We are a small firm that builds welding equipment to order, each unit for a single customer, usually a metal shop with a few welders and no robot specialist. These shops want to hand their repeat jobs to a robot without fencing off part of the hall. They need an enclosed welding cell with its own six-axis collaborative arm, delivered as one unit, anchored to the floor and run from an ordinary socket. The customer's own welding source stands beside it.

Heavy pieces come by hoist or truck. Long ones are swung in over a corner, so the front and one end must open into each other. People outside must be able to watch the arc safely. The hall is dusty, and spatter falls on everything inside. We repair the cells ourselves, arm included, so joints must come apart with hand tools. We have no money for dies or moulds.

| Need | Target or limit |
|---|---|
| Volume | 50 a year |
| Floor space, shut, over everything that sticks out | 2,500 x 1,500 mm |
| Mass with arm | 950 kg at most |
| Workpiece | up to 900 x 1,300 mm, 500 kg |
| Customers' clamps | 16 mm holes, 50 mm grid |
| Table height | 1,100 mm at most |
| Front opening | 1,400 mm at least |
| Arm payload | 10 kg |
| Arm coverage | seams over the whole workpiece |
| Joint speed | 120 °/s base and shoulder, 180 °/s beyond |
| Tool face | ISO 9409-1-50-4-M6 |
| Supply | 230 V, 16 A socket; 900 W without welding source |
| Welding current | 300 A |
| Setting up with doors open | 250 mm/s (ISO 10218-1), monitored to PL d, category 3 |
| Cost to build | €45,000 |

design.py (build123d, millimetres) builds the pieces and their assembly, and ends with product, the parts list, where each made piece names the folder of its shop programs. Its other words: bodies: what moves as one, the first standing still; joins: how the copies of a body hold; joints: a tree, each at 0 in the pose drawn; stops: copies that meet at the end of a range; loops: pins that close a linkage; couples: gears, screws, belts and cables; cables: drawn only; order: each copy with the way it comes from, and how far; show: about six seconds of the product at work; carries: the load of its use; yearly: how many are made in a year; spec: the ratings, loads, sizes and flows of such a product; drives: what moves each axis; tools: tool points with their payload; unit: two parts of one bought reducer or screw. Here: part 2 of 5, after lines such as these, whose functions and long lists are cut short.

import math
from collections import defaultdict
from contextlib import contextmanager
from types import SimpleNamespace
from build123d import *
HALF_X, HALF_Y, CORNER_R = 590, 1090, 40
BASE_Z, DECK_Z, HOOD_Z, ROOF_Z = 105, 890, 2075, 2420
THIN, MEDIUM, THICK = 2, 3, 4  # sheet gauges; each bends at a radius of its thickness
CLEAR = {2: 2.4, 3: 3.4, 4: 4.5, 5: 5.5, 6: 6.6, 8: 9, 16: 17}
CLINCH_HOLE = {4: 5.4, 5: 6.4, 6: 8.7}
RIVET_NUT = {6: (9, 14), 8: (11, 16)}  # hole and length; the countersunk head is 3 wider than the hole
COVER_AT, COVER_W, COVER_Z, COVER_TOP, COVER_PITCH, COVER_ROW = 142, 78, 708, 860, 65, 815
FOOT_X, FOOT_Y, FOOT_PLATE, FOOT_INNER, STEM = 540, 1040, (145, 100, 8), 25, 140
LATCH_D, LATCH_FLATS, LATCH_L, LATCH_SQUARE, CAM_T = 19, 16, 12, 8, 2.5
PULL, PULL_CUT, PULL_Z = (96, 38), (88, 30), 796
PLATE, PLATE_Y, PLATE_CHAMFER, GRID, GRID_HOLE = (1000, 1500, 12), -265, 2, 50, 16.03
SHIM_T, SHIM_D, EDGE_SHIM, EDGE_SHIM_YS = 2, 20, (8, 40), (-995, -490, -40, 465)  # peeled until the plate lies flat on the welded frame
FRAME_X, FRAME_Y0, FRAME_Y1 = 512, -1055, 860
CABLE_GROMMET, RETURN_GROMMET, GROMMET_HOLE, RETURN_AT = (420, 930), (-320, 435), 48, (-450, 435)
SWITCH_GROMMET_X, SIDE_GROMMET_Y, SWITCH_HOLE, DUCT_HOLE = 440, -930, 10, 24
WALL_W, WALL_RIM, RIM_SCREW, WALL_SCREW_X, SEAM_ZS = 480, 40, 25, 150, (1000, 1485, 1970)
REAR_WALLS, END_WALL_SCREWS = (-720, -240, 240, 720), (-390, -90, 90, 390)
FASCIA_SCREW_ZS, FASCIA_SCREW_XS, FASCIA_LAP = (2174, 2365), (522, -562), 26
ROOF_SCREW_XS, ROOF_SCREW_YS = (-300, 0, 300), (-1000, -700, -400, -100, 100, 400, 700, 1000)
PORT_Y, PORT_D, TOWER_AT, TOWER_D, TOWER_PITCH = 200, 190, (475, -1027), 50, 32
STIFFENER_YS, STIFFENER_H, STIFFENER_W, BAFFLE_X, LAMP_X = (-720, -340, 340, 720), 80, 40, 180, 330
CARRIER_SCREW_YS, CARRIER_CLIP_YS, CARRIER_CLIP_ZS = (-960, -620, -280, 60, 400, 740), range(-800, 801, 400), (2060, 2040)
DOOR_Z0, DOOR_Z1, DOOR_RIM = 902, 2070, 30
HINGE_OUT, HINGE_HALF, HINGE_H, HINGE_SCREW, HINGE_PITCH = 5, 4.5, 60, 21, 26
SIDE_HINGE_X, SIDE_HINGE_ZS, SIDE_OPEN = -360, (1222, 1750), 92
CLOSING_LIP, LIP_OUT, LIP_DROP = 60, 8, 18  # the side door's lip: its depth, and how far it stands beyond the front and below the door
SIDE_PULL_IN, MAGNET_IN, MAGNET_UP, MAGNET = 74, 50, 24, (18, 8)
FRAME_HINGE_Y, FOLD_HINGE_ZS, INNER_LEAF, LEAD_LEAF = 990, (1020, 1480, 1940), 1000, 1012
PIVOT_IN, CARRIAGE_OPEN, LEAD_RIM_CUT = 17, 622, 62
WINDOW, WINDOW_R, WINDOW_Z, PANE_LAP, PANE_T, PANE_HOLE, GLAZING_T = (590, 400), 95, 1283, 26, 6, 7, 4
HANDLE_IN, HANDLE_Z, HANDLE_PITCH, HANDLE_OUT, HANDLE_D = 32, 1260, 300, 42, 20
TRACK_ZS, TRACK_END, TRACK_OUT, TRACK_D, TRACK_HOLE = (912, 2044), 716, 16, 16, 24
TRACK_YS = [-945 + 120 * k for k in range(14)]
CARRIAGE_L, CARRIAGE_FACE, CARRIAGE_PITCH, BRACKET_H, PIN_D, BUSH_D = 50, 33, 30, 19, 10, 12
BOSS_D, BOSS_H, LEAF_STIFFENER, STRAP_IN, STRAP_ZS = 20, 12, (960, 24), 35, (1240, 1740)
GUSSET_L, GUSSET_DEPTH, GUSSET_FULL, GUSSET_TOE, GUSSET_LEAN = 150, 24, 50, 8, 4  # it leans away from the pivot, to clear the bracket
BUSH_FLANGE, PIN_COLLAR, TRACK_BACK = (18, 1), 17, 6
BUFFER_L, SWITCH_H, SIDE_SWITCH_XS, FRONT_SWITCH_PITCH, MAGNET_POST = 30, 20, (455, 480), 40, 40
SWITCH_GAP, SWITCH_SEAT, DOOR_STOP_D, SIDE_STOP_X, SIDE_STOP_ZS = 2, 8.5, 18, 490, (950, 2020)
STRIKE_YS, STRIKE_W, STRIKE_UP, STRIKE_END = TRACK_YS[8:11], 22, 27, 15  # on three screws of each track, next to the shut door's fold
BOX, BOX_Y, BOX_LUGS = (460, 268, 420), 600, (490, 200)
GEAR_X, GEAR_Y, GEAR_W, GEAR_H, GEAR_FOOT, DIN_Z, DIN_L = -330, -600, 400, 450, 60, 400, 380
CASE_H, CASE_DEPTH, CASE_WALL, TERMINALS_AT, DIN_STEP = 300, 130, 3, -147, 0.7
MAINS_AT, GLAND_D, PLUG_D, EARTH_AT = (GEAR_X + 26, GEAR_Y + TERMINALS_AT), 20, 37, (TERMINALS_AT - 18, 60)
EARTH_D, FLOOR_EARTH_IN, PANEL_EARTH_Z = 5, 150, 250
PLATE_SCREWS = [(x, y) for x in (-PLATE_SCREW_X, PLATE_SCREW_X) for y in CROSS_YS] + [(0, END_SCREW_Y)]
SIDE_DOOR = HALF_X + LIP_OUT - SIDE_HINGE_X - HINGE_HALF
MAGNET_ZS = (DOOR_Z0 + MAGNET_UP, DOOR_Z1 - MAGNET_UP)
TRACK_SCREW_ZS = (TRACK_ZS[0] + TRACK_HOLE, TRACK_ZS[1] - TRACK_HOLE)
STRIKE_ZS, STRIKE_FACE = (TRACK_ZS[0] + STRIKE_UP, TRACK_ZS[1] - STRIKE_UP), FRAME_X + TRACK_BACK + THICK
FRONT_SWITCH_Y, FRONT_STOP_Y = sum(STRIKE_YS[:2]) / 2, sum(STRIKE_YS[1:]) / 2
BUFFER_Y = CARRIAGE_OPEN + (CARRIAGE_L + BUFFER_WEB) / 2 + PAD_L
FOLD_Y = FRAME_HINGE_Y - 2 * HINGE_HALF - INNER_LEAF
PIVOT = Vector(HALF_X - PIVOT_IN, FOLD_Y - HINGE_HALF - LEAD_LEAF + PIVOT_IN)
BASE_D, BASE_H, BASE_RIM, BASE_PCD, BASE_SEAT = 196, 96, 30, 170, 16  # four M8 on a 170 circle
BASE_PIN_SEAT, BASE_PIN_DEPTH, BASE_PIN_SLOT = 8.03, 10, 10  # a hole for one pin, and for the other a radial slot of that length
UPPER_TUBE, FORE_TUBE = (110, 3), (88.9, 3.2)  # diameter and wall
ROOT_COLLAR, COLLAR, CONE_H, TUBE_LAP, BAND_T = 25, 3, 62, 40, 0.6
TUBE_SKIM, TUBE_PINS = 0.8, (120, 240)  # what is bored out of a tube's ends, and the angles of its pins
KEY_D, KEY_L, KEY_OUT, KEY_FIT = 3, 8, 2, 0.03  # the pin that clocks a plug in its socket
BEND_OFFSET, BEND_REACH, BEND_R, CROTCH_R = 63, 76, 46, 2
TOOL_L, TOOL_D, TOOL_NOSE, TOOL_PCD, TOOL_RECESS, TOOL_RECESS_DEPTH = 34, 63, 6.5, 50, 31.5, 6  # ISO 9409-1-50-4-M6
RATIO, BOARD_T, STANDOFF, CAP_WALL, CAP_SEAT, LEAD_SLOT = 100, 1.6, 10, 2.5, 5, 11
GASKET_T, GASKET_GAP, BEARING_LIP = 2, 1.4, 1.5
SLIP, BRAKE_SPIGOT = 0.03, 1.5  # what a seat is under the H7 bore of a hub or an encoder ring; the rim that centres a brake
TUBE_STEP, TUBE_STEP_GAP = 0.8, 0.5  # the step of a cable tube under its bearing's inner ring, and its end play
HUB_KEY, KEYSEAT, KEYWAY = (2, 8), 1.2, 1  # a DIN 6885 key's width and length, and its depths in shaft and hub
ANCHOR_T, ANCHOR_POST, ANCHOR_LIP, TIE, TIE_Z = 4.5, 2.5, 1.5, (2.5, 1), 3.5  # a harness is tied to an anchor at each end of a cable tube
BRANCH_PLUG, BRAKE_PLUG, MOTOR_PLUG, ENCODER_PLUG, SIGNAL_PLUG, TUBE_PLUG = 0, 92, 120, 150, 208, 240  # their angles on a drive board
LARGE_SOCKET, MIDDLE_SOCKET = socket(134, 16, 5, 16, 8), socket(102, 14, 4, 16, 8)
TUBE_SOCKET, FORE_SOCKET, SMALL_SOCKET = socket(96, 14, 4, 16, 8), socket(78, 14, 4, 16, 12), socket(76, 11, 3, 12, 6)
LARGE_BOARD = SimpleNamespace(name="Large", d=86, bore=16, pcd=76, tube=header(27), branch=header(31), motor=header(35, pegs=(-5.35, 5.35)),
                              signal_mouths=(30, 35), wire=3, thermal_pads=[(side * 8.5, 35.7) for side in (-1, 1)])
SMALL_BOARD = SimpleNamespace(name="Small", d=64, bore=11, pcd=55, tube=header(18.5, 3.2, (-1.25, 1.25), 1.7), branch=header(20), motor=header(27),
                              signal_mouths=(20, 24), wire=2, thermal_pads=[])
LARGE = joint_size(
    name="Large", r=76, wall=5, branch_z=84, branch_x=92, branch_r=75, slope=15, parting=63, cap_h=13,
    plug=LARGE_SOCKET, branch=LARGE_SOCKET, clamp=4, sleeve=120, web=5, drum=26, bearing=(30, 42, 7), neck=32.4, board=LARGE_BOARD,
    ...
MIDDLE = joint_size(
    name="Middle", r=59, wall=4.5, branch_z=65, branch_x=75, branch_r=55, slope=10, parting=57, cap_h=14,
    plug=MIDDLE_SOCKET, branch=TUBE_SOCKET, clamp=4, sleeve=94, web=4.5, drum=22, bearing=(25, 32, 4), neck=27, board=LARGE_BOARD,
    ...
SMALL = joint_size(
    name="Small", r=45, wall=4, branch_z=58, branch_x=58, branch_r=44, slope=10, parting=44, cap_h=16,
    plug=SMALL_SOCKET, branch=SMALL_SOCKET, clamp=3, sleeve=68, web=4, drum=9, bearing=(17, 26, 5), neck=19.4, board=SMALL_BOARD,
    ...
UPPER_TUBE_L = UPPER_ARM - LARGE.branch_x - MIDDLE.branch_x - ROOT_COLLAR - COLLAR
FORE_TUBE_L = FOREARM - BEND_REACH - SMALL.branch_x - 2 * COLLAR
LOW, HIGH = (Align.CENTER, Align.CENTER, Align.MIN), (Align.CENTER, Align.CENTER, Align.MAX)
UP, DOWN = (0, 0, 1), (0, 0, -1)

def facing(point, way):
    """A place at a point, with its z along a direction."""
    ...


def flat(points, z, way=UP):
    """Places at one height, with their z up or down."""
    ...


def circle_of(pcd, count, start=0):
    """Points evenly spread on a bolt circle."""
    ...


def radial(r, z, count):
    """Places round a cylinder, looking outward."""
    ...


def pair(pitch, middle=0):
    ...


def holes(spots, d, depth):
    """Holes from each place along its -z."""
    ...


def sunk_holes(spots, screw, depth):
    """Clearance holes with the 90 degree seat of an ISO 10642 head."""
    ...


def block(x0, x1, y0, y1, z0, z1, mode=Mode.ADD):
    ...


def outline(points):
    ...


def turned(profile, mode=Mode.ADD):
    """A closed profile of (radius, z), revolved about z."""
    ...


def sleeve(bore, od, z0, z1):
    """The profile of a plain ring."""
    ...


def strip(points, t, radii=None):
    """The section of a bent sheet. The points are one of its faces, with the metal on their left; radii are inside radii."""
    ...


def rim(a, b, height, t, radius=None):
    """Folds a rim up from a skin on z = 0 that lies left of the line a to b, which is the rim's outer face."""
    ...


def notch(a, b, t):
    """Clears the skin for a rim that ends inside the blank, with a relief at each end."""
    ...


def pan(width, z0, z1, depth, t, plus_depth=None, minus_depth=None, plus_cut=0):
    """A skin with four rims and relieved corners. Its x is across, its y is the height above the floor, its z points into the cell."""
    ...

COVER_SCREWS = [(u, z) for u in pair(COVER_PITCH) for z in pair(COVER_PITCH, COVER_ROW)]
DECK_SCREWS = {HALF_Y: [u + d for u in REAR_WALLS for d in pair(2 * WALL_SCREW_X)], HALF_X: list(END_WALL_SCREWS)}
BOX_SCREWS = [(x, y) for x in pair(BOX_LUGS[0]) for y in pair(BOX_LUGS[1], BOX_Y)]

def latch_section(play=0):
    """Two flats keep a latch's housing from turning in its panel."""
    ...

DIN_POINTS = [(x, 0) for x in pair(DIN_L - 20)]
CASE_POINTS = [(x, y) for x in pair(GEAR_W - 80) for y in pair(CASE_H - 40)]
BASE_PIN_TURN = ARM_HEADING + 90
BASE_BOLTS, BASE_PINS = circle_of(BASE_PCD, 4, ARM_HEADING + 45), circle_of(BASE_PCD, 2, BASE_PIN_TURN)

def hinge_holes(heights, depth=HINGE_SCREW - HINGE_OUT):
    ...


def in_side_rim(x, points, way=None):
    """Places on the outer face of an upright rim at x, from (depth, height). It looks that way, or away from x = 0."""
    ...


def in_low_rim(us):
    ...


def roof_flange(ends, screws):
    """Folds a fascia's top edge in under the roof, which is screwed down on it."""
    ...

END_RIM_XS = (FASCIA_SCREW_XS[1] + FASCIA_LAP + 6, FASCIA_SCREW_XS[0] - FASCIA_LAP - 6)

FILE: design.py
def end_fascia(way, rim_screws, roof_screws=()):
    """way: 1 where the piece's x is the cell's, -1 at the other end."""
    ends = sorted((way * x, HOOD_Z) for x in END_RIM_XS)
    with BuildPart() as fascia:
        block(way * (2 * THIN - HALF_X), way * (FASCIA_SCREW_XS[0] + FASCIA_LAP), HOOD_Z, ROOF_Z, 0, THIN)
        notch(*ends, THIN)
        rim(*ends, WALL_RIM, THIN)
        holes(flat([(way * x, z) for x in FASCIA_SCREW_XS for z in FASCIA_SCREW_ZS], THIN), CLEAR[6], THIN)
        holes(in_low_rim(rim_screws), CLEAR[6], THIN)
        if roof_screws:
            roof_flange(ends, roof_screws)
    return fascia.part


def make_left_fascia():
    return end_fascia(-1, [-END_WALL_SCREWS[0]])


def make_right_fascia():
    return end_fascia(1, DECK_SCREWS[HALF_X], ROOF_SCREW_XS)


ROOF_SCREWS = [[(RIM_SCREW - HALF_X, y) for y in ROOF_SCREW_YS], [(x, HALF_Y - RIM_SCREW) for x in ROOF_SCREW_XS]]


def make_roof():
    """Its two rims drop in behind the front and left fascias; it lies on the other two. Drawn with its outer face down, so that its y is the cell's -y."""
    x, y, reach = HALF_X - THIN, HALF_Y - THIN, HALF_Y - CORNER_R - 10
    (x0, x1), (tower_x, tower_y) = END_RIM_XS, TOWER_AT
    with BuildPart() as roof:
        with BuildSketch() as plan:
            Rectangle(2 * x - 1, 2 * (y - THIN) - 1)
            chamfer(plan.vertices().group_by(Axis.X)[-1], CORNER_R - THIN)
            chamfer(plan.vertices().group_by(Axis.X)[0], THIN)
            with Locations((0, PORT_Y), (0, -PORT_Y)):
                Circle(PORT_D / 2, mode=Mode.SUBTRACT)
        extrude(amount=THIN)
        for ends in (((x, -reach), (x, reach)), ((x1, y), (x0, y))):
            notch(*ends, THIN)
            rim(*ends, WALL_RIM, THIN)
        holes(flat([(u, -v) for row in ROOF_SCREWS for u, v in row], THIN), CLEAR[6], THIN)
        holes(flat([(u, -tower_y) for u in pair(TOWER_PITCH, tower_x)], THIN), CLEAR[4], THIN)
        holes(flat([(tower_x, -tower_y)], THIN), 12, THIN)
    return roof.part


STIFFENER_SCREWS = flat([(x, 0) for x in (-BAFFLE_X, BAFFLE_X, LAMP_X)], -STIFFENER_H, DOWN)
STIFFENER_DUCT = facing((TOWER_AT[0], -STIFFENER_W / 2, -STIFFENER_H / 2), (0, -1, 0))


def make_roof_stiffener():
    """A channel under the roof; the inner two carry the baffle and the lamp."""
    y = STIFFENER_W / 2
    with BuildPart() as channel:
        extrude(Plane.YZ * strip([(y, 0), (-y, 0), (-y, -STIFFENER_H), (y, -STIFFENER_H)], THIN), HALF_X - WALL_RIM - 5, both=True)
        holes(STIFFENER_SCREWS, CLINCH_HOLE[4], THIN)
        holes([STIFFENER_DUCT], DUCT_HOLE, THIN)
    return channel.part


def make_port_baffle():
    """Keeps the arc's light from the roof ports."""
    with BuildPart() as baffle:
        with BuildSketch():
            RectangleRounded(2 * BAFFLE_X + 40, 2 * STIFFENER_YS[2] + STIFFENER_W, 10)
            with GridLocations(2 * BAFFLE_X, 2 * STIFFENER_YS[2], 2, 2):
                Circle(CLEAR[4] / 2, mode=Mode.SUBTRACT)
        extrude(amount=THIN)
    return baffle.part


CARRIER_TOP = HOOD_Z + THIN + THICK
CARRIER_SCREWS = flat([(y, TRACK_SCREW_ZS[1]) for y in (*TRACK_YS, BUFFER_Y)], THICK)
CARRIER_SCREWS += [facing((y, CARRIER_TOP - THICK, HALF_X - RIM_SCREW - FRAME_X + THICK), (0, -1, 0)) for y in CARRIER_SCREW_YS]


def make_track_carrier():
    """Hangs from the front fascia and carries the upper track; a tab at its end takes the side door's stop and switch."""
    top, low, tab_top = CARRIER_TOP, TRACK_SCREW_ZS[1] - 14, MAGNET_ZS[1] + 15
    with BuildPart() as carrier:
        block(FRAME_Y0 + 2 * THICK, FRAME_Y1, low, top - 3 * THICK, 0, THICK)
        rim((FRAME_Y1, top), (-HALF_Y + CORNER_R + 12, top), HALF_X - 10 - FRAME_X + THICK, THICK)
        tab = strip([(FRAME_Y0 + 3 * THICK, THICK), (FRAME_Y0, THICK), (FRAME_Y0, SIDE_SWITCH_XS[0] - 12 - FRAME_X + THICK)], THICK)
        extrude(Plane.XZ.offset(-low) * tab, tab_top - low, dir=(0, 1, 0))
        block(FRAME_Y0, FRAME_Y0 + 3 * THICK, tab_top, tab_top + THICK, 0, THICK, Mode.SUBTRACT)
        holes(CARRIER_SCREWS, CLINCH_HOLE[6], THICK)
        holes(flat([(FRONT_SWITCH_Y, TRACK_SCREW_ZS[1])], THICK), SWITCH_HOLE, THICK)
        holes([facing((FRAME_Y0, MAGNET_ZS[1], x - FRAME_X + THICK), (-1, 0, 0)) for x in SIDE_SWITCH_XS], 4, THICK)
        holes([facing((FRAME_Y0, SIDE_STOP_ZS[1], SIDE_STOP_X - FRAME_X + THICK), (-1, 0, 0))], 6, THICK)
    return carrier.part


# ---------------------------------------------------------------- doors

DOOR_MIDDLE = (DOOR_Z0 + DOOR_Z1) / 2
FOLD_DEPTH = DOOR_RIM + HINGE_OUT - HINGE_SCREW
PANE_STUDS = [(u, z) for u in (-220, 0, 220) for z in pair(WINDOW[1] + PANE_LAP, WINDOW_Z)]
HANDLE_SCREWS = [(u, z) for u in pair(LEAD_LEAF - 2 * HANDLE_IN) for z in pair(HANDLE_PITCH, HANDLE_Z)]


def strap_hole(edge, upper):
    """For the stud of an earth strap, beside a door's hinged edge."""
    holes(flat([(edge - math.copysign(STRAP_IN, edge), STRAP_ZS[upper])], THIN), EARTH_D, THIN)


SIDE_MAGNETS = flat([(MAGNET_IN - SIDE_DOOR / 2, z) for z in MAGNET_ZS], THIN)
INNER_MIDDLE = FOLD_Y + HINGE_HALF + INNER_LEAF / 2
FRONT_MAGNETS, FRONT_STOPS = (flat([(INNER_MIDDLE - y, z) for z in STRIKE_ZS], THIN) for y in (FRONT_SWITCH_Y, FRONT_STOP_Y))


def make_side_door():
    """Its closing lip makes the corner of the cabin, and laps outside the shut folding door and the deck's edge."""
    with BuildPart() as door:
        pan(SIDE_DOOR, DOOR_Z0, DOOR_Z1, DOOR_RIM, THIN, minus_depth=CLOSING_LIP)
        with BuildSketch(Plane.YZ.offset(-SIDE_DOOR / 2)):
            with Locations((DOOR_Z0, CLOSING_LIP / 2 + 2 * THIN)):
                RectangleRounded(2 * LIP_DROP, CLOSING_LIP - 4 * THIN, 5)
        extrude(amount=THIN)
        holes(in_side_rim(SIDE_DOOR / 2, hinge_holes(SIDE_HINGE_ZS)), CLINCH_HOLE[5], THIN)
        strap_hole(SIDE_DOOR / 2, upper=False)
        holes(SIDE_MAGNETS, 4, THIN)
        block(*pair(PULL_CUT[1], SIDE_PULL_IN - SIDE_DOOR / 2), *pair(PULL_CUT[0], DOOR_MIDDLE), 0, THIN, Mode.SUBTRACT)
    return door.part


def window_opening():
    with BuildSketch() as opening:
        with Locations((0, WINDOW_Z)):
            RectangleRounded(*WINDOW, WINDOW_R)
        with Locations(*PANE_STUDS):
            Circle(4 / 2)
    return opening.sketch


def make_inner_leaf():
    with BuildPart() as leaf:
        pan(INNER_LEAF, DOOR_Z0, DOOR_Z1, DOOR_RIM, THIN)
        extrude(window_opening(), THIN, mode=Mode.SUBTRACT)
        holes(in_side_rim(-INNER_LEAF / 2, hinge_holes(FOLD_HINGE_ZS)), CLINCH_HOLE[5], THIN)
        holes(in_side_rim(INNER_LEAF / 2, hinge_holes(FOLD_HINGE_ZS, FOLD_DEPTH)), CLINCH_HOLE[5], THIN)
        strap_hole(-INNER_LEAF / 2, upper=False)
        strap_hole(INNER_LEAF / 2, upper=True)
        holes(FRONT_MAGNETS, 4, THIN)
        holes(FRONT_STOPS, 6, THIN)
    return leaf.part


def make_leaf_stiffener():
    """Stands on edge in the inner leaf, between two hinges."""
    with BuildPart() as bar:
        block(*pair(LEAF_STIFFENER[0]), 0, LEAF_STIFFENER[1], *pair(THICK))
    return bar.part


PIVOT_SEATS = [facing((LEAD_LEAF / 2 - PIVOT_IN, z + way * THIN, PIVOT_IN), (0, way, 0)) for z, way in ((DOOR_Z0, 1), (DOOR_Z1, -1))]


def make_pivot_boss():
    """Welded into a corner of the leading leaf, and then reamed for its bush."""
    with BuildPart() as boss:
        turned(sleeve(BUSH_D, BOSS_D, 0, BOSS_H))
    return boss.part


def make_pivot_gusset():
    """Welded on edge to the leading leaf's skin, top rim and upper boss, which the door hangs by. Its heel clears the bend."""
    heel = 1.5 * THIN
    with BuildPart() as gusset:
        with BuildSketch():
            Polygon((heel, 0), (GUSSET_L, 0), (GUSSET_L, GUSSET_TOE), (GUSSET_FULL, GUSSET_DEPTH), (0, GUSSET_DEPTH), (0, heel), align=None)
        extrude(amount=THICK / 2, both=True)
    return gusset.part


GUSSET_SEAT = (Pos(LEAD_LEAF / 2 - PIVOT_IN - BOSS_D / 2 - THICK, DOOR_Z1 - THIN, THIN) * Rot(0, 0, -GUSSET_LEAN)
               * Plane((THICK / 2, 0, 0), x_dir=(0, -1, 0), z_dir=(-1, 0, 0)).location)


def make_leading_leaf():
    """Its leading rim stops short of the carriages' brackets."""
    with BuildPart() as leaf:
        pan(LEAD_LEAF, DOOR_Z0, DOOR_Z1, DOOR_RIM, THIN, plus_cut=LEAD_RIM_CUT)
        extrude(window_opening(), THIN, mode=Mode.SUBTRACT)
        holes(in_side_rim(-LEAD_LEAF / 2, hinge_holes(FOLD_HINGE_ZS, FOLD_DEPTH)), CLINCH_HOLE[5], THIN)
        strap_hole(-LEAD_LEAF / 2, upper=False)
        holes(flat(HANDLE_SCREWS, THIN), CLEAR[6], THIN)
        holes(PIVOT_SEATS, BUSH_D + 1, THIN)
    return leaf.part


def window_sheet(t, opening):
    with BuildPart() as sheet:
        with BuildSketch():
            with Locations((0, WINDOW_Z)):
                RectangleRounded(WINDOW[0] + 2 * PANE_LAP, WINDOW[1] + 2 * PANE_LAP, WINDOW_R)
                if opening:
                    RectangleRounded(*WINDOW, WINDOW_R, mode=Mode.SUBTRACT)
            with Locations(*PANE_STUDS):
                Circle((CLEAR[4] if opening else PANE_HOLE) / 2, mode=Mode.SUBTRACT)
        extrude(amount=t)
    return sheet.part


def make_window_pane():
    """Green filter polycarbonate; its holes leave room for it to grow with heat."""
    return window_sheet(PANE_T, opening=False)


def make_window_gasket():
    """Beds the pane, and sets it back from the leaf's face. Drawn squeezed"""
    return window_sheet(GLAZING_T, opening=True)


def make_window_frame():
    """Clamps the pane from inside."""
    return window_sheet(THIN, opening=True)


def make_door_strike():
    """Steel on an aluminium track, for the whole face of the folding door's magnetic stop. It carries the door's switch, whose cable leaves through it."""
    row = TRACK_HOLE - STRIKE_UP
    with BuildPart() as strike:
        with BuildSketch():
            with Locations((STRIKE_YS[1], 0)):
                RectangleRounded(STRIKE_YS[-1] - STRIKE_YS[0] + 2 * STRIKE_END, STRIKE_W, 3)
        extrude(amount=THICK / 2, both=True)
        holes(flat([(y, row) for y in STRIKE_YS], THICK / 2), CLEAR[6], THICK)
        holes(flat([(y, 0) for y in pair(FRONT_SWITCH_PITCH, FRONT_SWITCH_Y)], THICK / 2), 4, THICK)
        holes(flat([(FRONT_SWITCH_Y, row)], THICK / 2), 8, THICK)
    return strike.part


PIVOT_OUT = PIVOT.X - FRAME_X
CARRIAGE_SCREWS = [facing((CARRIAGE_FACE, y, -3), (1, 0, 0)) for y in pair(CARRIAGE_PITCH)]


def make_pivot_bracket():
    """Reaches from a carriage into the leading leaf. Its x is measured from the track's back, its z from the track's middle."""
    with BuildPart() as bracket:
        extrude(Plane.XZ * strip([(PIVOT_OUT, BRACKET_H), (CARRIAGE_FACE, BRACKET_H), (CARRIAGE_FACE, -12)], THICK), 10, both=True)
        block(CARRIAGE_FACE, CARRIAGE_FACE + THICK, *pair(CARRIAGE_L - 4), -12, 6)
        with Locations((PIVOT_OUT, 0, BRACKET_H)):
            Cylinder(10, THICK, align=HIGH)
        holes(flat([(PIVOT_OUT, 0)], BRACKET_H), CLEAR[6], THICK)
        holes([spot * Pos(0, 0, THICK) for spot in CARRIAGE_SCREWS], CLEAR[5], THICK)
    return bracket.part


def pivot_pin_profile(length, collar=0):
    """From the tapped end, which is screwed to its bracket."""
    r = (PIN_D - 0.08) / 2
    wide = PIN_COLLAR / 2 if collar else r
    shoulder = [(wide, -collar), (r, -collar)] if collar else []
    return [(0, 0), (wide - 0.3, 0), (wide, -0.3), *shoulder, (r, 1 - length), (r - 1, -length), (0, -length)]


def pivot_pin(*sizes):
    with BuildPart() as pin:
        turned(pivot_pin_profile(*sizes))
        holes(flat([(0, 0)], 0), 6, 12)
    return pin.part


UPPER_PIN_Z = TRACK_ZS[1] - BRACKET_H + THICK
LOWER_PIN = (TRACK_ZS[0] + BRACKET_H - THICK - DOOR_Z0 + 4,)
UPPER_PIN = (DOOR_Z1 + 1 - UPPER_PIN_Z, DOOR_Z1 - THIN - BOSS_H - BUSH_FLANGE[1] - UPPER_PIN_Z)


def make_lower_pivot_pin():
    """Floats in its bush, and only guides the leaf."""
    return pivot_pin(*LOWER_PIN)


def make_upper_pivot_pin():
    """The leading leaf's free end rests on its shoulder, so that the upper carriage carries half of that leaf."""
    return pivot_pin(*UPPER_PIN)


# ---------------------------------------------------------------- arm: made pieces


def branch_of(s):
    """The face of a housing's branch, with z pointing out of it."""
    return Plane((s.branch_x, 0, s.branch_z), x_dir=UP, z_dir=(1, 0, 0)).location


def cap_seat(s):
    """The slanted rim of a housing; it is highest beside the branch."""
    return Pos(0, 0, s.branch_z + s.parting) * Rot(0, -s.slope, 0)


def cap_screws(s):
    return [(x / math.cos(math.radians(s.slope)), y) for x, y in circle_of(2 * s.cap_r, 3, 60)]


def socket_screws(k, r):
    """The heads of a socket's radial screws, sunk just under a surface of radius r. The socket's face is z = 0."""
    return radial(r - 0.5, -k.at, k.count)


def key_depth(k):
    return k.at + KEY_D / 2 + 0.3


def key_slot(at, k):
    """The slot in a socket's wall that takes the plug's pin."""
    with BuildPart(mode=Mode.PRIVATE) as slot:
        with BuildSketch(Plane.XY.offset(-key_depth(k))):
            with Locations((k.d / 2, 0)):
                SlotCenterToCenter(2 * KEY_OUT, KEY_D + KEY_FIT)
        extrude(amount=key_depth(k) + 1)
    add(at * slot.part, mode=Mode.SUBTRACT)


def cut_socket(at, k, r):
    """Bores a socket, with its lead-in, below the face at that place, slots it, and drills for its radial screws."""
    with BuildPart(mode=Mode.PRIVATE) as bore:
        turned([(0, -k.depth), (k.d / 2, -k.depth), (k.d / 2, -0.5), (k.d / 2 + 1.5, 1), (0, 1)])
    add(at * bore.part, mode=Mode.SUBTRACT)
    key_slot(at, k)
    sunk_holes([at * spot for spot in socket_screws(k, r)], k.screw, r - k.d / 2 + 1)


def plug_profile(k, bore):
    """The end of a plug, from its bore outward; it is 0.05 under its socket."""
    r, end = (k.d - 0.05) / 2, 1 - k.depth
    return [(bore / 2, end), (r - 0.5, end), (r, end + 0.5), (r, 0)]


def plug_bore(k):
    return k.d - 3.5 * k.screw


def key_spot(k):
    return facing((k.d / 2, 0, -k.at), (1, 0, 0))


def tap_plug(k):
    wall = (k.d - plug_bore(k)) / 2
    holes(radial(k.d / 2, -k.at, k.count), k.screw, wall + 1)
    holes([key_spot(k)], KEY_D - KEY_FIT, wall + 1)


def housing_skin(s, stock=0):
    """The T-shaped outside of a joint housing; stock is added on its three machined faces."""
    with BuildPart() as skin:
        with Locations((0, 0, 1 - stock)):
            Cylinder(s.r, 3 * s.r, align=LOW)
        split(bisect_by=Plane(cap_seat(s) * Pos(0, 0, stock)), keep=Keep.BOTTOM)
        with Locations(branch_of(s) * Pos(0, 0, stock)):
            Cylinder(s.branch_r, s.branch_x + stock - 4, align=HIGH)
        # The branch ends inside the barrel, under the rim
        with Locations(cap_seat(s) * Pos(0, 0, stock)):
            Cylinder(1.5 * s.r, s.r, align=LOW, mode=Mode.SUBTRACT)
        fillet(skin.edges().filter_by(GeomType.BSPLINE), CROTCH_R)
    return skin.part


def housing_room(s, past=1):
    """The cored room in a housing. Three flats under the rim leave metal for the cap's screws."""
    inner, top = s.r - s.wall, s.branch_z + s.parting + s.r * math.tan(math.radians(s.slope)) + past
    with BuildPart() as room:
        with Locations((0, 0, s.ring_end)):
            Cylinder(inner, top, align=LOW)
        fillet(room.faces().sort_by(Axis.Z)[0].edges(), 2)
        split(bisect_by=Plane(cap_seat(s) * Pos(0, 0, -13)), keep=Keep.BOTTOM)
        fillet(room.faces().sort_by(Axis.Z)[-1].edges(), 2)
        with BuildSketch(Plane.XY.offset(s.branch_z)) as mouth:
            Circle(inner)
            RegularPolygon(s.cap_r - 4, 3, major_radius=False, mode=Mode.INTERSECT)
        extrude(mouth.sketch, top - s.branch_z)
        with BuildPart(mode=Mode.PRIVATE) as passage:
            with Locations(branch_of(s) * Pos(0, 0, 3 - s.branch.depth)):
                Cylinder(s.branch.d / 2 - 2, s.branch_x - s.branch.depth - 1, align=HIGH)
            block(0, s.branch_x, -s.r, s.r, 0, s.ring_end + 1, Mode.SUBTRACT)
            split(bisect_by=Plane(cap_seat(s) * Pos(0, 0, -12)), keep=Keep.BOTTOM)
        add(passage.part)
    return room.part


def housing(s):
    with BuildPart() as casting:
        add(housing_skin(s))
        add(housing_room(s), mode=Mode.SUBTRACT)
        # Skirt, seat and pilot for the drive
        skirt, pilot = s.skirt / 2, s.sleeve / 2
        turned([(0, 0), (skirt + 1.5, 0), (skirt, 1.5), (skirt, s.seat), (pilot + 0.5, s.seat), (pilot, s.seat + 0.5), (pilot, s.ring_end + 1), (0, s.ring_end + 1)], Mode.SUBTRACT)
        holes(flat(circle_of(s.gear.pcd, 12, 15), s.seat, DOWN), s.gear.screw, s.ring_end - s.seat + 2)
        cut_socket(branch_of(s), s.branch, s.branch_r)
        holes([cap_seat(s) * spot for spot in flat(cap_screws(s), 0)], 3, 7)
    return casting.part


def cap_section(s, z, inset):
    """The barrel's outline at a height above the slanted rim."""
    slope = math.radians(s.slope)
    return Face(Wire([Edge.make_ellipse(s.r / math.cos(slope) - inset, s.r - inset, Plane((z * math.tan(slope), 0, z)))]))

def cap(s):
    h, edge = s.cap_h * math.cos(math.radians(s.slope)), 0.1 * s.r
    rows = [(0, 0), (0.35 * h, 0.08 * edge), (0.7 * h, 0.42 * edge), (h, edge)]
    with BuildPart() as lid:
        loft([cap_section(s, z, inset) for z, inset in rows])
        with BuildPart(mode=Mode.PRIVATE) as room:
            loft([cap_section(s, z, inset) for z, inset in ((-1, CAP_WALL), (0.5 * h, CAP_WALL + 0.25 * edge), (h - CAP_WALL, CAP_WALL + 0.85 * edge))])
            with Locations(*[(x, y, -2) for x, y in cap_screws(s)]):
                Cylinder(5.2, h + 2, align=LOW, mode=Mode.SUBTRACT)
        add(room.part, mode=Mode.SUBTRACT)
        with BuildSketch(Plane.XY.offset(CAP_SEAT)):
            with Locations(*[Location((x, y), math.degrees(math.atan2(y, x))) * Pos(5, 0) for x, y in cap_screws(s)]):
                SlotCenterToCenter(10, 7)
        extrude(amount=h, mode=Mode.SUBTRACT)
        sunk_holes(flat(cap_screws(s), CAP_SEAT), 3, CAP_SEAT)
        # It stands on three feet, which set the squeeze of its gasket
        with BuildSketch():
            Circle(1.2 * s.r)
            with Locations(*cap_screws(s)):
                Circle(3.5, mode=Mode.SUBTRACT)
        extrude(amount=GASKET_GAP, mode=Mode.SUBTRACT)
    return lid.part


def output_flange_profile(s):
    g, collar, groove, bore = s.gear, s.skirt / 2 - 0.5, s.skirt / 2 - 2, (s.tube[0] + 0.05) / 2
    return [(bore, -s.web), (plug_bore(s.plug) / 2, -s.web), *plug_profile(s.plug, plug_bore(s.plug)), (collar, 0), (collar, 2.5), (groove, 2.5), (groove, 5.5),
            (collar, 5.5), (collar, 7), (g.body / 2 + 1, 7), (g.body / 2 + 1, 2.5), (g.out / 2 + 0.53, 2.5), (g.out / 2 + 0.03, 2), (g.out / 2 + 0.03, 0), (bore, 0)]


def output_flange(s):
    """Centred on the reducer's output, it plugs into the next link; its collar carries the seal."""
    with BuildPart() as flange:
        turned(output_flange_profile(s))
        holes(flat(circle_of(s.gear.out_pcd, 12), 0), CLEAR[s.gear.out_screw], s.web)
        holes(flat([(-s.anchor_r, 0)], 0), 3, s.web)
        tap_plug(s.plug)
    return flange.part


def motor_housing_profile(s):
    g, m, outer, lip = s.gear, s.motor, (s.sleeve - 0.1) / 2, s.washer.bore / 2
    stack_end, race, pilot = s.stack_z + m.stack, (s.bearing[1] + 0.03) / 2, g.body / 2 + 0.02
    top, spigot = s.brake_z + BRAKE_SPIGOT, (s.brake.d + SLIP) / 2
    seat = [(pilot, stack_end)] if m.od == g.body else [(m.od / 2 + 0.03, stack_end), (m.od / 2 + 0.03, g.body_end + 3), (pilot, g.body_end + 1)]
    return [(g.body / 2 + 0.5, g.seat), (g.od / 2, g.seat), (g.od / 2, s.seat), (outer, s.seat), (outer, top - 1), (outer - 1, top),
            (spigot + 0.3, top), (spigot, top - 0.3), (spigot, s.brake_z),
            (lip, s.brake_z), (lip, s.brake_z - BEARING_LIP), (race, s.brake_z - BEARING_LIP), (race, s.back + 0.5), (race + 0.5, s.back), (m.od / 2 - m.rim, s.back),
            (m.od / 2 - m.rim, stack_end), *seat, (pilot, g.seat + 0.5)]


def lead_slot(s):
    """Where the notch for the motor's leads ends: its inner centre and its floor."""
    return s.motor.od / 2 - s.motor.rim - 3, s.coil_top - 4


def motor_housing(s):
    """A cup on the reducer's body: it holds the stator and centres the brake; the tail bearing slides in it against a wave washer."""
    with BuildPart() as cup:
        turned(motor_housing_profile(s))
        holes(flat(circle_of(s.gear.pcd, 12, 15), s.seat), CLEAR[s.gear.screw], s.clamp)
        holes(flat(circle_of(s.brake.pcd, 3, 90), s.brake_z), s.brake.screw, s.brake_z - s.back)
        inner, floor = lead_slot(s)
        with BuildSketch(Plane.XY.offset(floor)):
            with PolarLocations(inner + 10, 1, MOTOR_PLUG):
                SlotCenterToCenter(20, LEAD_SLOT)
        extrude(amount=s.brake_z + BRAKE_SPIGOT - floor, mode=Mode.SUBTRACT)
    return cup.part


def rotor_shaft_profile(s):
    g, drum, bore = s.gear, (s.motor.bore - 0.04) / 2, s.tube[0] / 2 + 0.4
    seat, seat_end, tail = (s.bearing[0] + 0.01) / 2, s.washer_z - 0.3, (s.bearing[0] - SLIP) / 2
    end, race, floor = s.brake_top + 3.5, (s.tube_bearing[1] - 0.02) / 2, g.end + s.tube_bearing[2]
    pocket = [(bore, floor + 0.5), (race - 1, floor + 0.5), (race - 1, floor), (race, floor), (race, g.end + 0.3), (race + 0.3, g.end)]
    return [*pocket, (g.hub / 2 + 0.02, g.end), (g.hub / 2 + 0.02, g.end - 2.5), (g.hub / 2 + 0.52, g.end - 3), (drum + 2, g.end - 3), (drum + 2, s.stack_z),
            (drum, s.stack_z), (drum, g.end + s.drum - 0.3), (drum - 0.3, g.end + s.drum), (s.neck / 2, g.end + s.drum), (s.neck / 2, s.back),
            (seat, s.back), (seat, seat_end), (tail, seat_end), (tail, end - 0.4), (tail - 0.4, end), (bore, end)]


def keyseat(s):
    """The floor of the seat for the brake hub's key, with its x along the shaft."""
    return Plane(((s.bearing[0] - SLIP) / 2 - KEYSEAT, 0, s.brake_z + sum(s.hub_square) / 2), x_dir=UP, z_dir=(1, 0, 0)).location


def rotor_shaft(s):
    """Screwed to the wave generator; it carries the rotor, in its foot the cable tube's bearing, and on its ground tail the bearing, the brake's keyed hub and an encoder ring."""
    with BuildPart() as shaft:
        turned(rotor_shaft_profile(s))
        holes(flat(circle_of(s.gear.hub_pcd, 6), s.gear.end + s.drum), CLEAR[s.gear.hub_screw], s.drum)
        with BuildSketch(Plane(keyseat(s))):
            SlotOverall(*HUB_KEY[::-1])
        extrude(amount=2 * KEYSEAT, mode=Mode.SUBTRACT)
    return shaft.part


def cable_tube_profile(s):
    """From its foot, round the outside, to the encoder ring's seat."""
    r, bore, seat, flange, end = (s.tube[0] - 0.02) / 2, s.tube[0] / 2 - s.tube[1], (s.ring_bore - SLIP) / 2, s.gear.bore / 2 - 1.5, s.brake_top + 7
    wide, under = s.tube[0] / 2 + TUBE_STEP, s.gear.end - TUBE_STEP_GAP
    return [(bore, -s.web), (r - 0.3, -s.web), (r, 0.3 - s.web), (r, 0), (flange, 0), (flange, 3), (wide, 3), (wide, under), (r, under), (r, end - 2.5), (seat, end - 2.5),
            (seat, end - 0.2), (seat - 0.2, end), (bore, end)]


def cable_tube(s):
    """Lines the spinning bore and brings the output's angle back to its encoder ring. Its collar stands it square on the output flange, and its step keeps its bearing in the rotor shaft."""
    with BuildPart() as tube:
        turned(cable_tube_profile(s))
    return tube.part


def anchor_post(wire):
    """The face that a harness lies against, the back that its tie passes, and half the width."""
    return 0.8 * wire, 0.8 * wire + ANCHOR_POST, wire + 1


def anchor(wire, bore, screw_r):
    """Holds a harness on the joint's axis, by a tie through its window. Its lip stands in the bore, and keeps it from turning about its screw."""
    face, back, half = anchor_post(wire)
    lip, boss, end = math.sqrt(bore ** 2 / 4 - half ** 2) - 0.2, back + 3.5, screw_r + 4
    with BuildPart() as piece:
        with BuildSketch(Plane.XZ):
            Polygon((face, -ANCHOR_LIP), (lip, -ANCHOR_LIP), (lip, 0), (end, 0), (end, ANCHOR_T), (boss, ANCHOR_T), (boss, 2 * TIE_Z), (face, 2 * TIE_Z), align=None)
            with Locations((back, TIE_Z)):
                Rectangle(TIE[1] + 0.5, TIE[0] + 0.5, align=(Align.MIN, Align.CENTER), mode=Mode.SUBTRACT)
        extrude(amount=half, both=True)
        holes(flat([(screw_r, 0)], ANCHOR_T), CLEAR[3], ANCHOR_T)
    return piece.part


def board_anchor(b):
    return anchor(b.wire, b.bore, b.pcd / 2)


def flange_anchor(s):
    return anchor(s.board.wire, s.tube[0] - 2 * s.tube[1], s.anchor_r)


def drive_board(b):
    """The bare board."""
    with BuildPart() as board:
        with BuildSketch():
            Circle(b.d / 2)
            Circle(b.bore / 2, mode=Mode.SUBTRACT)
            with Locations(*circle_of(b.pcd, 3, 60)):
                Circle(3.2 / 2, mode=Mode.SUBTRACT)
            for angle, plug, way in ((TUBE_PLUG, b.tube, 1), (BRANCH_PLUG, b.branch, -1), (MOTOR_PLUG, b.motor, -1)):
                with Locations(*[Rot(0, 0, angle) * Pos(plug.mouth + way * plug.peg_in, across) for across in plug.pegs]):
                    Circle(plug.peg_d / 2, mode=Mode.SUBTRACT)
        extrude(amount=BOARD_T)
    return board.part


def robot_base_profile():
    """From the mounting face up, before its flare is rounded."""
    r, neck, k = BASE_D / 2, LARGE.branch_r, LARGE_SOCKET
    return [(r - 26, 0), (r - 1, 0), (r, 1), (r, BASE_RIM), (neck, BASE_RIM + 24), (neck, BASE_H), (k.d / 2 + 0.5, BASE_H), (k.d / 2, BASE_H - 0.5), (k.d / 2, BASE_RIM + 10), (r - 26, BASE_RIM - 5)]


def robot_base_section():
    section = outline(robot_base_profile())
    for corner, radius in (((BASE_D / 2, BASE_RIM), 12), ((LARGE.branch_r, BASE_RIM + 24), 25)):
        section = section.fillet_2d(radius, [section.vertices().sort_by_distance((*corner, 0))[0]])
    return section


def make_robot_base():
    with BuildPart() as base:
        revolve(Plane.XZ * robot_base_section(), Axis.Z)
        holes(flat(BASE_BOLTS, BASE_H), 15, BASE_H - BASE_SEAT)
        holes(flat(BASE_BOLTS, BASE_SEAT), CLEAR[8], BASE_SEAT)
        holes(flat(BASE_PINS[:1], 0, DOWN), BASE_PIN_SEAT, BASE_PIN_DEPTH)
        with BuildSketch():
            with Locations(BASE_PINS[1]):
                SlotOverall(BASE_PIN_SLOT, BASE_PIN_SEAT, rotation=BASE_PIN_TURN)
        extrude(amount=BASE_PIN_DEPTH, mode=Mode.SUBTRACT)
        sunk_holes([Pos(0, 0, BASE_H) * spot for spot in socket_screws(LARGE_SOCKET, LARGE.branch_r)], LARGE_SOCKET.screw, 9)
        key_slot(Pos(0, 0, BASE_H), LARGE_SOCKET)
    return base.part


def tube_seat(tube):
    return tube[0] - 2 * tube[1] + TUBE_SKIM


def tube_pins(tube, z):
    """Two pins clock a tube's end on its nipple and lock the bond; z is the lower end of their lap."""
    return [Rot(0, 0, angle) * facing((tube[0] / 2, 0, z + TUBE_LAP / 2), (1, 0, 0)) for angle in TUBE_PINS]


def nipple_profile(k, tube, collar, collar_r):
    """A plug at one end; at the other it is bonded into an arm tube, up to its collar."""
    r, top, bore = (tube_seat(tube) - 0.1) / 2, collar + TUBE_LAP, plug_bore(k) / 2
    inside = [(r - 4, 10), (bore, 3)] if collar == COLLAR else [(r - 4, collar - 8), (bore, collar - 8)]
    return [*plug_profile(k, 2 * bore), (collar_r, 0), (collar_r, collar), (r, collar), (r, top - 1), (r - 1, top), (r - 4, top), *inside]


def nipple(k, tube, collar, collar_r):
    with BuildPart() as piece:
        turned(nipple_profile(k, tube, collar, collar_r))
        tap_plug(k)
        holes(tube_pins(tube, collar), KEY_D - KEY_FIT, KEY_L + 1)
    return piece.part


UPPER_ROOT, UPPER_NIPPLE = (LARGE_SOCKET, UPPER_TUBE, ROOT_COLLAR, LARGE.branch_r), (TUBE_SOCKET, UPPER_TUBE, COLLAR, UPPER_TUBE[0] / 2)
FORE_ROOT, FORE_NIPPLE = (FORE_SOCKET, FORE_TUBE, COLLAR, BEND_R), (SMALL_SOCKET, FORE_TUBE, COLLAR, FORE_TUBE[0] / 2)


def make_upper_arm_root():
    return nipple(*UPPER_ROOT)


def make_upper_arm_nipple():
    return nipple(*UPPER_NIPPLE)


def make_forearm_root():
    return nipple(*FORE_ROOT)


def make_forearm_nipple():
    return nipple(*FORE_NIPPLE)


def both_ends(tube, length):
    return tube_pins(tube, 0) + tube_pins(tube, length - TUBE_LAP)


def arm_tube(tube, length):
    """Its ends are faced and bored, and all four pin holes are reamed in one jig."""
    outer, bore, seat, lap = tube[0] / 2, tube[0] / 2 - tube[1], tube_seat(tube) / 2, TUBE_LAP + 1
    end = [(bore, lap), (seat, lap), (seat, 0.5), (seat + 0.5, 0), (outer, 0)]
    with BuildPart() as piece:
        turned(end + [(r, length - z) for r, z in end[::-1]])
        holes(both_ends(tube, length), KEY_D + KEY_FIT, tube[1] + 1)
    return piece.part


def make_upper_arm_tube():
    return arm_tube(UPPER_TUBE, UPPER_TUBE_L)


def make_forearm_tube():
    return arm_tube(FORE_TUBE, FORE_TUBE_L)


def make_root_cone():
    """The flare from the shoulder to the upper arm's tube."""
    wide, bore = LARGE.branch_r, UPPER_TUBE[0] / 2 + 0.2
    with BuildPart() as cone:
        with BuildSketch(Plane.XZ):
            with BuildLine():
                Polyline((wide, 4), (wide, 0), (bore, 0), (bore, CONE_H), (bore + 1.2, CONE_H))
                RadiusArc((bore + 1.2, CONE_H), (wide, 4), -110)
            make_face()
        revolve(axis=Axis.Z)
    return cone.part


BEND_END = Plane((BEND_REACH, 0, -BEND_OFFSET), x_dir=DOWN, z_dir=(1, 0, 0)).location


def bend_body(start_r, end_r, start_past, end_past):
    """Circles fanned round the elbow's crotch, between two straight collars."""
    crotch_x, crotch_z = BEND_REACH - FORE_SOCKET.depth - 1, -MIDDLE_SOCKET.depth - 1
    sections = []
    for k in range(7):
        share, a = (1 - math.cos(k * math.pi / 6)) / 2, math.radians(15 * k)
        reach = crotch_x + (BEND_OFFSET + crotch_z - crotch_x) * share
        middle = (crotch_x - reach * math.cos(a), 0, crotch_z - reach * math.sin(a))
        plane = Plane(middle, x_dir=(math.cos(a), 0, math.sin(a)), z_dir=(-math.sin(a), 0, math.cos(a)))
        sections.append(Face(Wire.make_circle(start_r + (end_r - start_r) * share, plane)))
    with BuildPart() as body:
        loft(sections)
        extrude(sections[0], start_past - crotch_z, dir=UP)
        extrude(sections[-1], BEND_REACH + end_past - crotch_x, dir=(1, 0, 0))
    return body.part


def bend_room(past):
    return bend_body(MIDDLE_SOCKET.d / 2 - 1.5, FORE_SOCKET.d / 2 - 1.5, past, past)


def make_elbow_bend():
    """Turns from the elbow's output into the forearm."""
    with BuildPart() as bend:
        add(bend_body(MIDDLE.r, BEND_R, 0, 0))
        add(bend_room(1), mode=Mode.SUBTRACT)
        cut_socket(Location(), MIDDLE_SOCKET, MIDDLE.r)
        cut_socket(BEND_END, FORE_SOCKET, BEND_R)
    return bend.part


TOOL_SOCKET, TOOL_SOCKET_PITCH = facing((SMALL.branch_r, 0, -17), (1, 0, 0)), 1  # the M8 x 1 of a circular connector


def tool_flange_profile():
    r, k, shoulder, floor = SMALL.branch_r, SMALL_SOCKET, TOOL_NOSE - TOOL_L, TOOL_RECESS_DEPTH - TOOL_L
    return [(0, -22), (r - 10, -22), (r - 10, -k.depth), (k.d / 2, -k.depth), (k.d / 2, -0.5), (k.d / 2 + 0.5, 0), (r, 0), (r, shoulder + 5), (r - 5, shoulder),
            (TOOL_D / 2, shoulder), (TOOL_D / 2, 0.5 - TOOL_L), (TOOL_D / 2 - 0.5, -TOOL_L), (TOOL_RECESS / 2, -TOOL_L), (TOOL_RECESS / 2, floor), (0, floor)]


def make_tool_flange():
    """The face is ISO 9409-1-50-4-M6."""
    with BuildPart() as flange:
        turned(tool_flange_profile())
        holes(flat(circle_of(TOOL_PCD, 4, 45), -TOOL_L, DOWN), 6, 10)
        holes(flat([(TOOL_PCD / 2, 0)], -TOOL_L, DOWN), 6, 8)
        holes([TOOL_SOCKET], 8, 11)
        sunk_holes(socket_screws(SMALL_SOCKET, SMALL.branch_r), SMALL_SOCKET.screw, 7)
        key_slot(Location(), SMALL_SOCKET)
    return flange.part


def make_large_housing():
    return housing(LARGE)


def make_middle_housing():
    return housing(MIDDLE)


def make_small_housing():
    return housing(SMALL)


def make_large_cap():
    return cap(LARGE)


def make_middle_cap():
    return cap(MIDDLE)


def make_small_cap():
    return cap(SMALL)


def make_large_output_flange():
    return output_flange(LARGE)


def make_middle_output_flange():
    return output_flange(MIDDLE)


def make_small_output_flange():
    return output_flange(SMALL)


def make_large_motor_housing():
    return motor_housing(LARGE)


def make_middle_motor_housing():
    return motor_housing(MIDDLE)


def make_small_motor_housing():
    return motor_housing(SMALL)


def make_large_rotor_shaft():
    return rotor_shaft(LARGE)


def make_middle_rotor_shaft():
    return rotor_shaft(MIDDLE)


def make_small_rotor_shaft():
    return rotor_shaft(SMALL)


def make_large_cable_tube():
    return cable_tube(LARGE)


def make_middle_cable_tube():
    return cable_tube(MIDDLE)


def make_small_cable_tube():
    return cable_tube(SMALL)


def make_large_flange_anchor():
    return flange_anchor(LARGE)


def make_middle_flange_anchor():
    return flange_anchor(MIDDLE)


def make_small_flange_anchor():
    return flange_anchor(SMALL)


def make_large_board_anchor():
    return board_anchor(LARGE_BOARD)


def make_small_board_anchor():
    return board_anchor(SMALL_BOARD)


def make_large_drive_board():
    return drive_board(LARGE_BOARD)


def make_small_drive_board():
    return drive_board(SMALL_BOARD)


# ---------------------------------------------------------------- bought parts

PITCH = {2: 0.4, 3: 0.5, 4: 0.7, 5: 0.8, 6: 1, 8: 1.25, 16: 2}
HEADS = {"ISO4762": {2: (3.8, 2), 3: (5.5, 3), 4: (7, 4), 5: (8.5, 5), 6: (10, 6), 8: (13, 8)},
         "ISO7380": {3: (5.7, 1.65), 4: (7.6, 2.2), 5: (9.5, 2.75), 6: (10.5, 3.3), 8: (14, 4.4)}}
SCREW_NAMES = {"ISO4762": "Cap screw", "ISO7380": "Button screw", "ISO10642": "Flush screw"}
CAP, BUTTON, FLUSH = SCREW_NAMES


def make_screw(standard, d, length):
    r = d / 2
    shank = [(0, -length), (r - 0.1 * d, -length), (r, 0.1 * d - length)]
    if standard == FLUSH:
        top, head = 0, [(r, -0.62 * d), (1.12 * d, 0)]
    else:
        wide, top = HEADS[standard][d]
        head = [(r, 0), (wide / 2, 0)]
        head += [(wide / 2, 0.9 * top), (0.46 * wide, top)] if standard == CAP else [(wide / 2, 0.15 * top), (0.45 * wide, 0.45 * top), (0.38 * d, top)]
    with BuildPart() as screw:
        turned([*shank, *head, (0, top)])
        with BuildSketch(Plane.XY.offset(top)):
            RegularPolygon((0.4 if standard == CAP else 0.31) * d, 6, major_radius=False)
        extrude(amount=-0.35 * d, mode=Mode.SUBTRACT)
    return screw.part


def make_nut(d, flats, height):
    with BuildPart() as nut:
        with BuildSketch():
            RegularPolygon(flats / 2, 6, major_radius=False)
            Circle(d / 2, mode=Mode.SUBTRACT)
        extrude(amount=height)
    return nut.part


def make_lock_nut(d, flats, height, overall):
    with BuildPart() as nut:
        add(make_nut(d, flats, height))
        turned(sleeve(d, flats - 1, height, overall))
    return nut.part


def revolved(profile):
    with BuildPart() as piece:
        turned(profile)
    return piece.part


def make_rod(d, z0, z1):
    return revolved([(0, z0), (d / 2 - 0.4, z0), (d / 2, z0 + 0.4), (d / 2, z1), (0, z1)])


def make_clinch_nut(d, od, height):
    shank = CLINCH_HOLE[d] / 2
    return revolved([(d / 2, -0.9), (shank, -0.9), (shank, 0), (od / 2, 0), (od / 2, height), (d / 2, height)])


def make_rivet_nut(d):
    """As set; the fold behind the wall is left out"""
    od, length = RIVET_NUT[d]
    r = od / 2
    return revolved([(r - 1, 0), (r + 1.5, 0), (r, -1.5), (r, -length), (d / 2, -length), (d / 2, -7), (r - 1, -6.5)])


LUG_END = Pos(17, 0, 2.3)


def make_weld_stud():
    return revolved([(0, 0), (3.25, 0), (3.25, 1), (2.5, 1), (2.5, 12), (0, 12)])


def make_earth_lug():
    """Its wire leaves along x."""
    with BuildPart() as lug:
        turned(sleeve(5.3, 9.5, 0, 1))
        block(3.5, 10, *pair(4), 0, 1)
        with Locations(LUG_END * Rot(0, 90, 0)):
            Cylinder(2.2, 8, align=HIGH)
    return lug.part


RETURN_END = Pos(45, 0, 7)


def make_return_lug():
    """Its lead leaves along x."""
    with BuildPart() as lug:
        turned(sleeve(8.4, 20, 0, 3))
        block(6, 22, *pair(12), 0, 3)
        with Locations(RETURN_END * Rot(0, 90, 0)):
            Cylinder(6.8, 27, align=HIGH)
    return lug.part


CLIP_AXIS = Pos(15, 0, 8.8)


def make_p_clip():
    """Its screw is the origin, and the cables run along y. Band and lining are one piece"""
    with BuildPart() as clip:
        block(-7.5, CLIP_AXIS.position.X, *pair(15), 0, 2)
        with Locations(CLIP_AXIS * Rot(90, 0, 0)):
            Cylinder(CLIP_AXIS.position.Z, 15)
            Cylinder(12 / 2, 15, mode=Mode.SUBTRACT)
        holes(flat([(0, 0)], 2), 6.4, 2)
    return clip.part


def make_cable_clip():
    """One cable runs along x, 4 above its foot."""
    with BuildPart() as clip:
        block(*pair(16), *pair(16), 0, 1.5)
        with Locations(Pos(0, 0, 4) * Rot(0, 90, 0)):
            Cylinder(3.5, 8)
            Cylinder(2.1, 8, mode=Mode.SUBTRACT)
    return clip.part


def make_cable_tie(wire):
    """Drawn tight round an anchor's post and the three wires of a harness."""
    (face, back, half), (width, t) = anchor_post(wire), TIE
    with BuildSketch() as bundle:
        Polygon((-1.6 * wire, 0), (face, -half), (back, -half), (back, half), (face, half), align=None)
        fillet(bundle.vertices().sort_by(Axis.X)[0], wire / 2)
    with BuildPart() as tie:
        with BuildSketch(Plane.XY.offset(TIE_Z)):
            offset(bundle.sketch, t)
            add(bundle.sketch, mode=Mode.SUBTRACT)
        extrude(amount=width / 2, both=True)
        block(face - 1, back + 1, half + t / 2, half + 4, *pair(width + 2, TIE_Z))
    return tie.part


def make_fixture_plate():
    """The 16 mm hole system on a 50 grid."""
    width, length, t = PLATE
    bores = [Wire.make_circle(GRID_HOLE / 2, Plane(spot)) for spot in GridLocations(GRID, GRID, width // GRID, length // GRID).locations]
    with BuildSketch() as plan:
        RectangleRounded(width, length, 3)
    with BuildPart() as plate:
        extrude(Face(plan.wire(), bores), t, dir=UP)
        chamfer(plate.faces().sort_by(Axis.Z)[-1].outer_wire().edges(), PLATE_CHAMFER)
        sunk_holes(flat([(x, y - PLATE_Y) for x, y in PLATE_SCREWS], t), 8, t)
        # For the welding return's lug
        sunk_holes(flat([(RETURN_AT[0], RETURN_AT[1] - PLATE_Y)], t), 8, t)
    return plate.part


def make_ring_shim():
    return revolved(sleeve(CLEAR[8], SHIM_D, 0, SHIM_T))


def make_edge_shim():
    with BuildPart() as shim:
        Box(*EDGE_SHIM, SHIM_T, align=LOW)
    return shim.part


def make_levelling_foot():
    return revolved([(0, 0), (35, 0), (35, 8), (14, 20), (8, 20), (8, STEM), (0, STEM)])


def make_latch(tab):
    """The housing of a quarter-turn latch; the lower ones have a finger tab. Its spring and its stops are left out"""
    with BuildPart() as latch:
        turned([(0, -11), (11, -11), (16, -6), (16, 0), (0, 0)])
        extrude(latch_section(), LATCH_L)
        if tab:
            block(-6, 6, -36, -10, -2.5, 0)
        turned([(0, -11), (8.05, -11), (8.05, -7), (6.05, -7), (6.05, LATCH_L), (0, LATCH_L)], Mode.SUBTRACT)
    return latch.part


CAM_Z = LATCH_L + 0.1
INSERT_END = Pos(0, 0, CAM_Z + CAM_T - 0.2)


def make_latch_insert():
    """Turns in the housing, and takes the cam on its square."""
    with BuildPart() as insert:
        turned([(0, -11), (8, -11), (8, -7), (6, -7), (6, CAM_Z), (0, CAM_Z)])
        block(*pair(LATCH_SQUARE), *pair(LATCH_SQUARE), CAM_Z, INSERT_END.position.Z)
        block(-1.2, 1.2, -7, 7, -11, -8, Mode.SUBTRACT)
        holes([INSERT_END], 6, 12)
    return insert.part


def make_latch_cam():
    """The cranked tongue that turns behind a rail and draws the panel to it."""
    grip = THIN + THICK
    with BuildPart() as cam:
        extrude(Plane.YZ * strip([(-9, CAM_Z), (14, CAM_Z), (23, grip), (46, grip)], CAM_T, [1, 1]), 9, both=True)
        block(*pair(LATCH_SQUARE + 0.1), *pair(LATCH_SQUARE + 0.1), CAM_Z, CAM_Z + CAM_T, Mode.SUBTRACT)
    return cam.part


def make_recessed_pull():
    (w, h), (cut_w, cut_h) = PULL, PULL_CUT
    with BuildPart() as pull:
        with BuildSketch():
            RectangleRounded(w, h, 3)
        extrude(amount=-2)
        block(*pair(cut_w - 0.4), *pair(cut_h - 0.4), 0, 24)
        for side in (-1, 1):
            barb = outline([(side * (cut_h / 2 - 1), THIN), (side * (cut_h / 2 + 0.5), THIN), (side * (cut_h / 2 - 1), THIN + 8)])
            extrude(Plane.YZ * barb, 20, both=True)
        block(*pair(cut_w - 4), *pair(cut_h - 4), -2, 22, Mode.SUBTRACT)
    return pull.part


STOP_BOX = (34, 62)  # the heights of the box alone and with its lid


def make_stop_box():
    with BuildPart() as box:
        with BuildSketch():
            RectangleRounded(COVER_W, 80, 5)
        extrude(amount=STOP_BOX[0])
        corners = [(u, z - COVER_ROW) for u, z in COVER_SCREWS]
        holes(flat(corners, STOP_BOX[0]), 9, STOP_BOX[0] - 6)
        holes(flat(corners, 6), CLEAR[4], 6)
    return box.part


def make_stop_lid():
    with BuildPart() as lid:
        with BuildSketch(Plane.XY.offset(STOP_BOX[0])):
            RectangleRounded(COVER_W, 80, 5)
            with GridLocations(COVER_PITCH + 6, COVER_PITCH + 6, 2, 2):
                Circle(11, mode=Mode.SUBTRACT)
        extrude(amount=STOP_BOX[1] - STOP_BOX[0])
    return lid.part


def make_stop_button(z):
    """The mushroom head, from its seat at z."""
    return revolved([(r, z + up) for r, up in ((0, 0), (14, 0), (14, 18), (20, 20), (20, 31), (16, 36), (0, 38))])


def make_stop_collar():
    """The body of a stop button that a nut holds in a panel."""
    return revolved([(0, -40), (11, -40), (11, 0), (23, 0), (23, 2), (0, 2)])


def make_panel_unit(d=22):
    """A button or socket that a nut holds in a panel."""
    r = d / 2
    return revolved([(0, -40), (r, -40), (r, 0), (r + 4, 0), (r + 4, 10), (r + 2, 13), (0, 13)])


def make_selector():
    """With its key in it."""
    with BuildPart() as selector:
        add(make_panel_unit())
        with Locations((0, 0, 13)):
            Cylinder(9.5, 7, align=LOW)
        with BuildSketch(Plane.YZ):
            with Locations((0, 22)):
                Rectangle(8, 4)
            with Locations((0, 33)):
                RectangleRounded(22, 18, 6)
        extrude(amount=1.2, both=True)
    return selector.part


def make_grommet(hole, t):
    r, lip = hole / 2, min(2, hole / 10)
    return revolved([(0.75 * r, -2), (r + lip, -2), (r + lip, 0), (r, 0), (r, t), (r + lip, t), (r + lip, t + 2), (0.75 * r, t + 2)])


def make_cable_gland():
    """Grips the mains cord; its thread points to -z."""
    with BuildPart() as gland:
        turned([(5, -10), (GLAND_D / 2, -10), (GLAND_D / 2, 0), (12, 0), (12, 20), (8, 27), (5, 27)])
        add(make_nut(GLAND_D, 25, 6.5))
    return gland.part


def make_mains_plug():
    """CEE 7/7; its cord leaves at z = 0."""
    with BuildPart() as plug:
        turned([(0, 0), (7, 0), (12, 25), (PLUG_D / 2, 32), (PLUG_D / 2, 52), (0, 52)])
        with Locations(*[(0, y, 52) for y in pair(19)]):
            Cylinder(2.4, 19, align=LOW)
    return plug.part


def make_control_box():
    (x, y, z), (lug_x, lug_y) = BOX, BOX_LUGS
    with BuildPart() as box:
        with BuildSketch():
            RectangleRounded(x, y, 8)
        extrude(amount=z)
        for v in pair(lug_y):
            block(*pair(lug_x + 24), *pair(30, v), 0, MEDIUM)
        holes(flat([(u, v - BOX_Y) for u, v in BOX_SCREWS], MEDIUM), CLEAR[6], MEDIUM)
    return box.part


LID_Z = CASE_DEPTH - 2 * CASE_WALL - 1
LID_SCREWS = flat([(x, y) for x in pair(GEAR_W - 16) for y in pair(CASE_H - 16)], LID_Z)
CASE_ENTRIES = []  # along the rail, out from its back, and the cable's diameter


def make_gear_case():
    """Its floor is z = 0. Each cable leaves through a membrane in its underside; the membranes are left out"""
    with BuildPart() as case:
        with BuildSketch(Plane.XY.offset(-CASE_WALL)):
            RectangleRounded(GEAR_W, CASE_H, 8)
        extrude(amount=LID_Z + CASE_WALL)
        with BuildSketch():
            Rectangle(GEAR_W - 2 * CASE_WALL, CASE_H - 2 * CASE_WALL)
            with GridLocations(GEAR_W - 16, CASE_H - 16, 2, 2):
                RectangleRounded(14, 14, 4, mode=Mode.SUBTRACT)
        extrude(amount=LID_Z, mode=Mode.SUBTRACT)
        holes(flat(DIN_POINTS + CASE_POINTS, 0), CLEAR[5], CASE_WALL)
        holes(LID_SCREWS, 4, 12)
        for x, out, d in CASE_ENTRIES:
            holes([facing((x, -CASE_H / 2, out), (0, -1, 0))], d + 0.4, CASE_WALL)
    return case.part


def make_gear_lid():
    with BuildPart() as lid:
        with BuildSketch(Plane.XY.offset(LID_Z)):
            RectangleRounded(GEAR_W, CASE_H, 8)
        extrude(amount=CASE_WALL + 1)
        holes(moved(LID_SCREWS, CASE_WALL + 1), CLEAR[4], CASE_WALL + 1)
    return lid.part


def make_din_rail():
    """EN 60715 top-hat rail, 35 x 7.5."""
    with BuildPart() as rail:
        half = [(13.5, 0), (13.5, 6.5), (17.5, 6.5), (17.5, 7.5), (12.5, 7.5), (12.5, 1)]
        extrude(Plane.YZ * outline(half + [(-y, z) for y, z in half[::-1]]), DIN_L / 2, both=True)
        holes(flat(DIN_POINTS, 1), CLEAR[5], 1)
    return rail.part
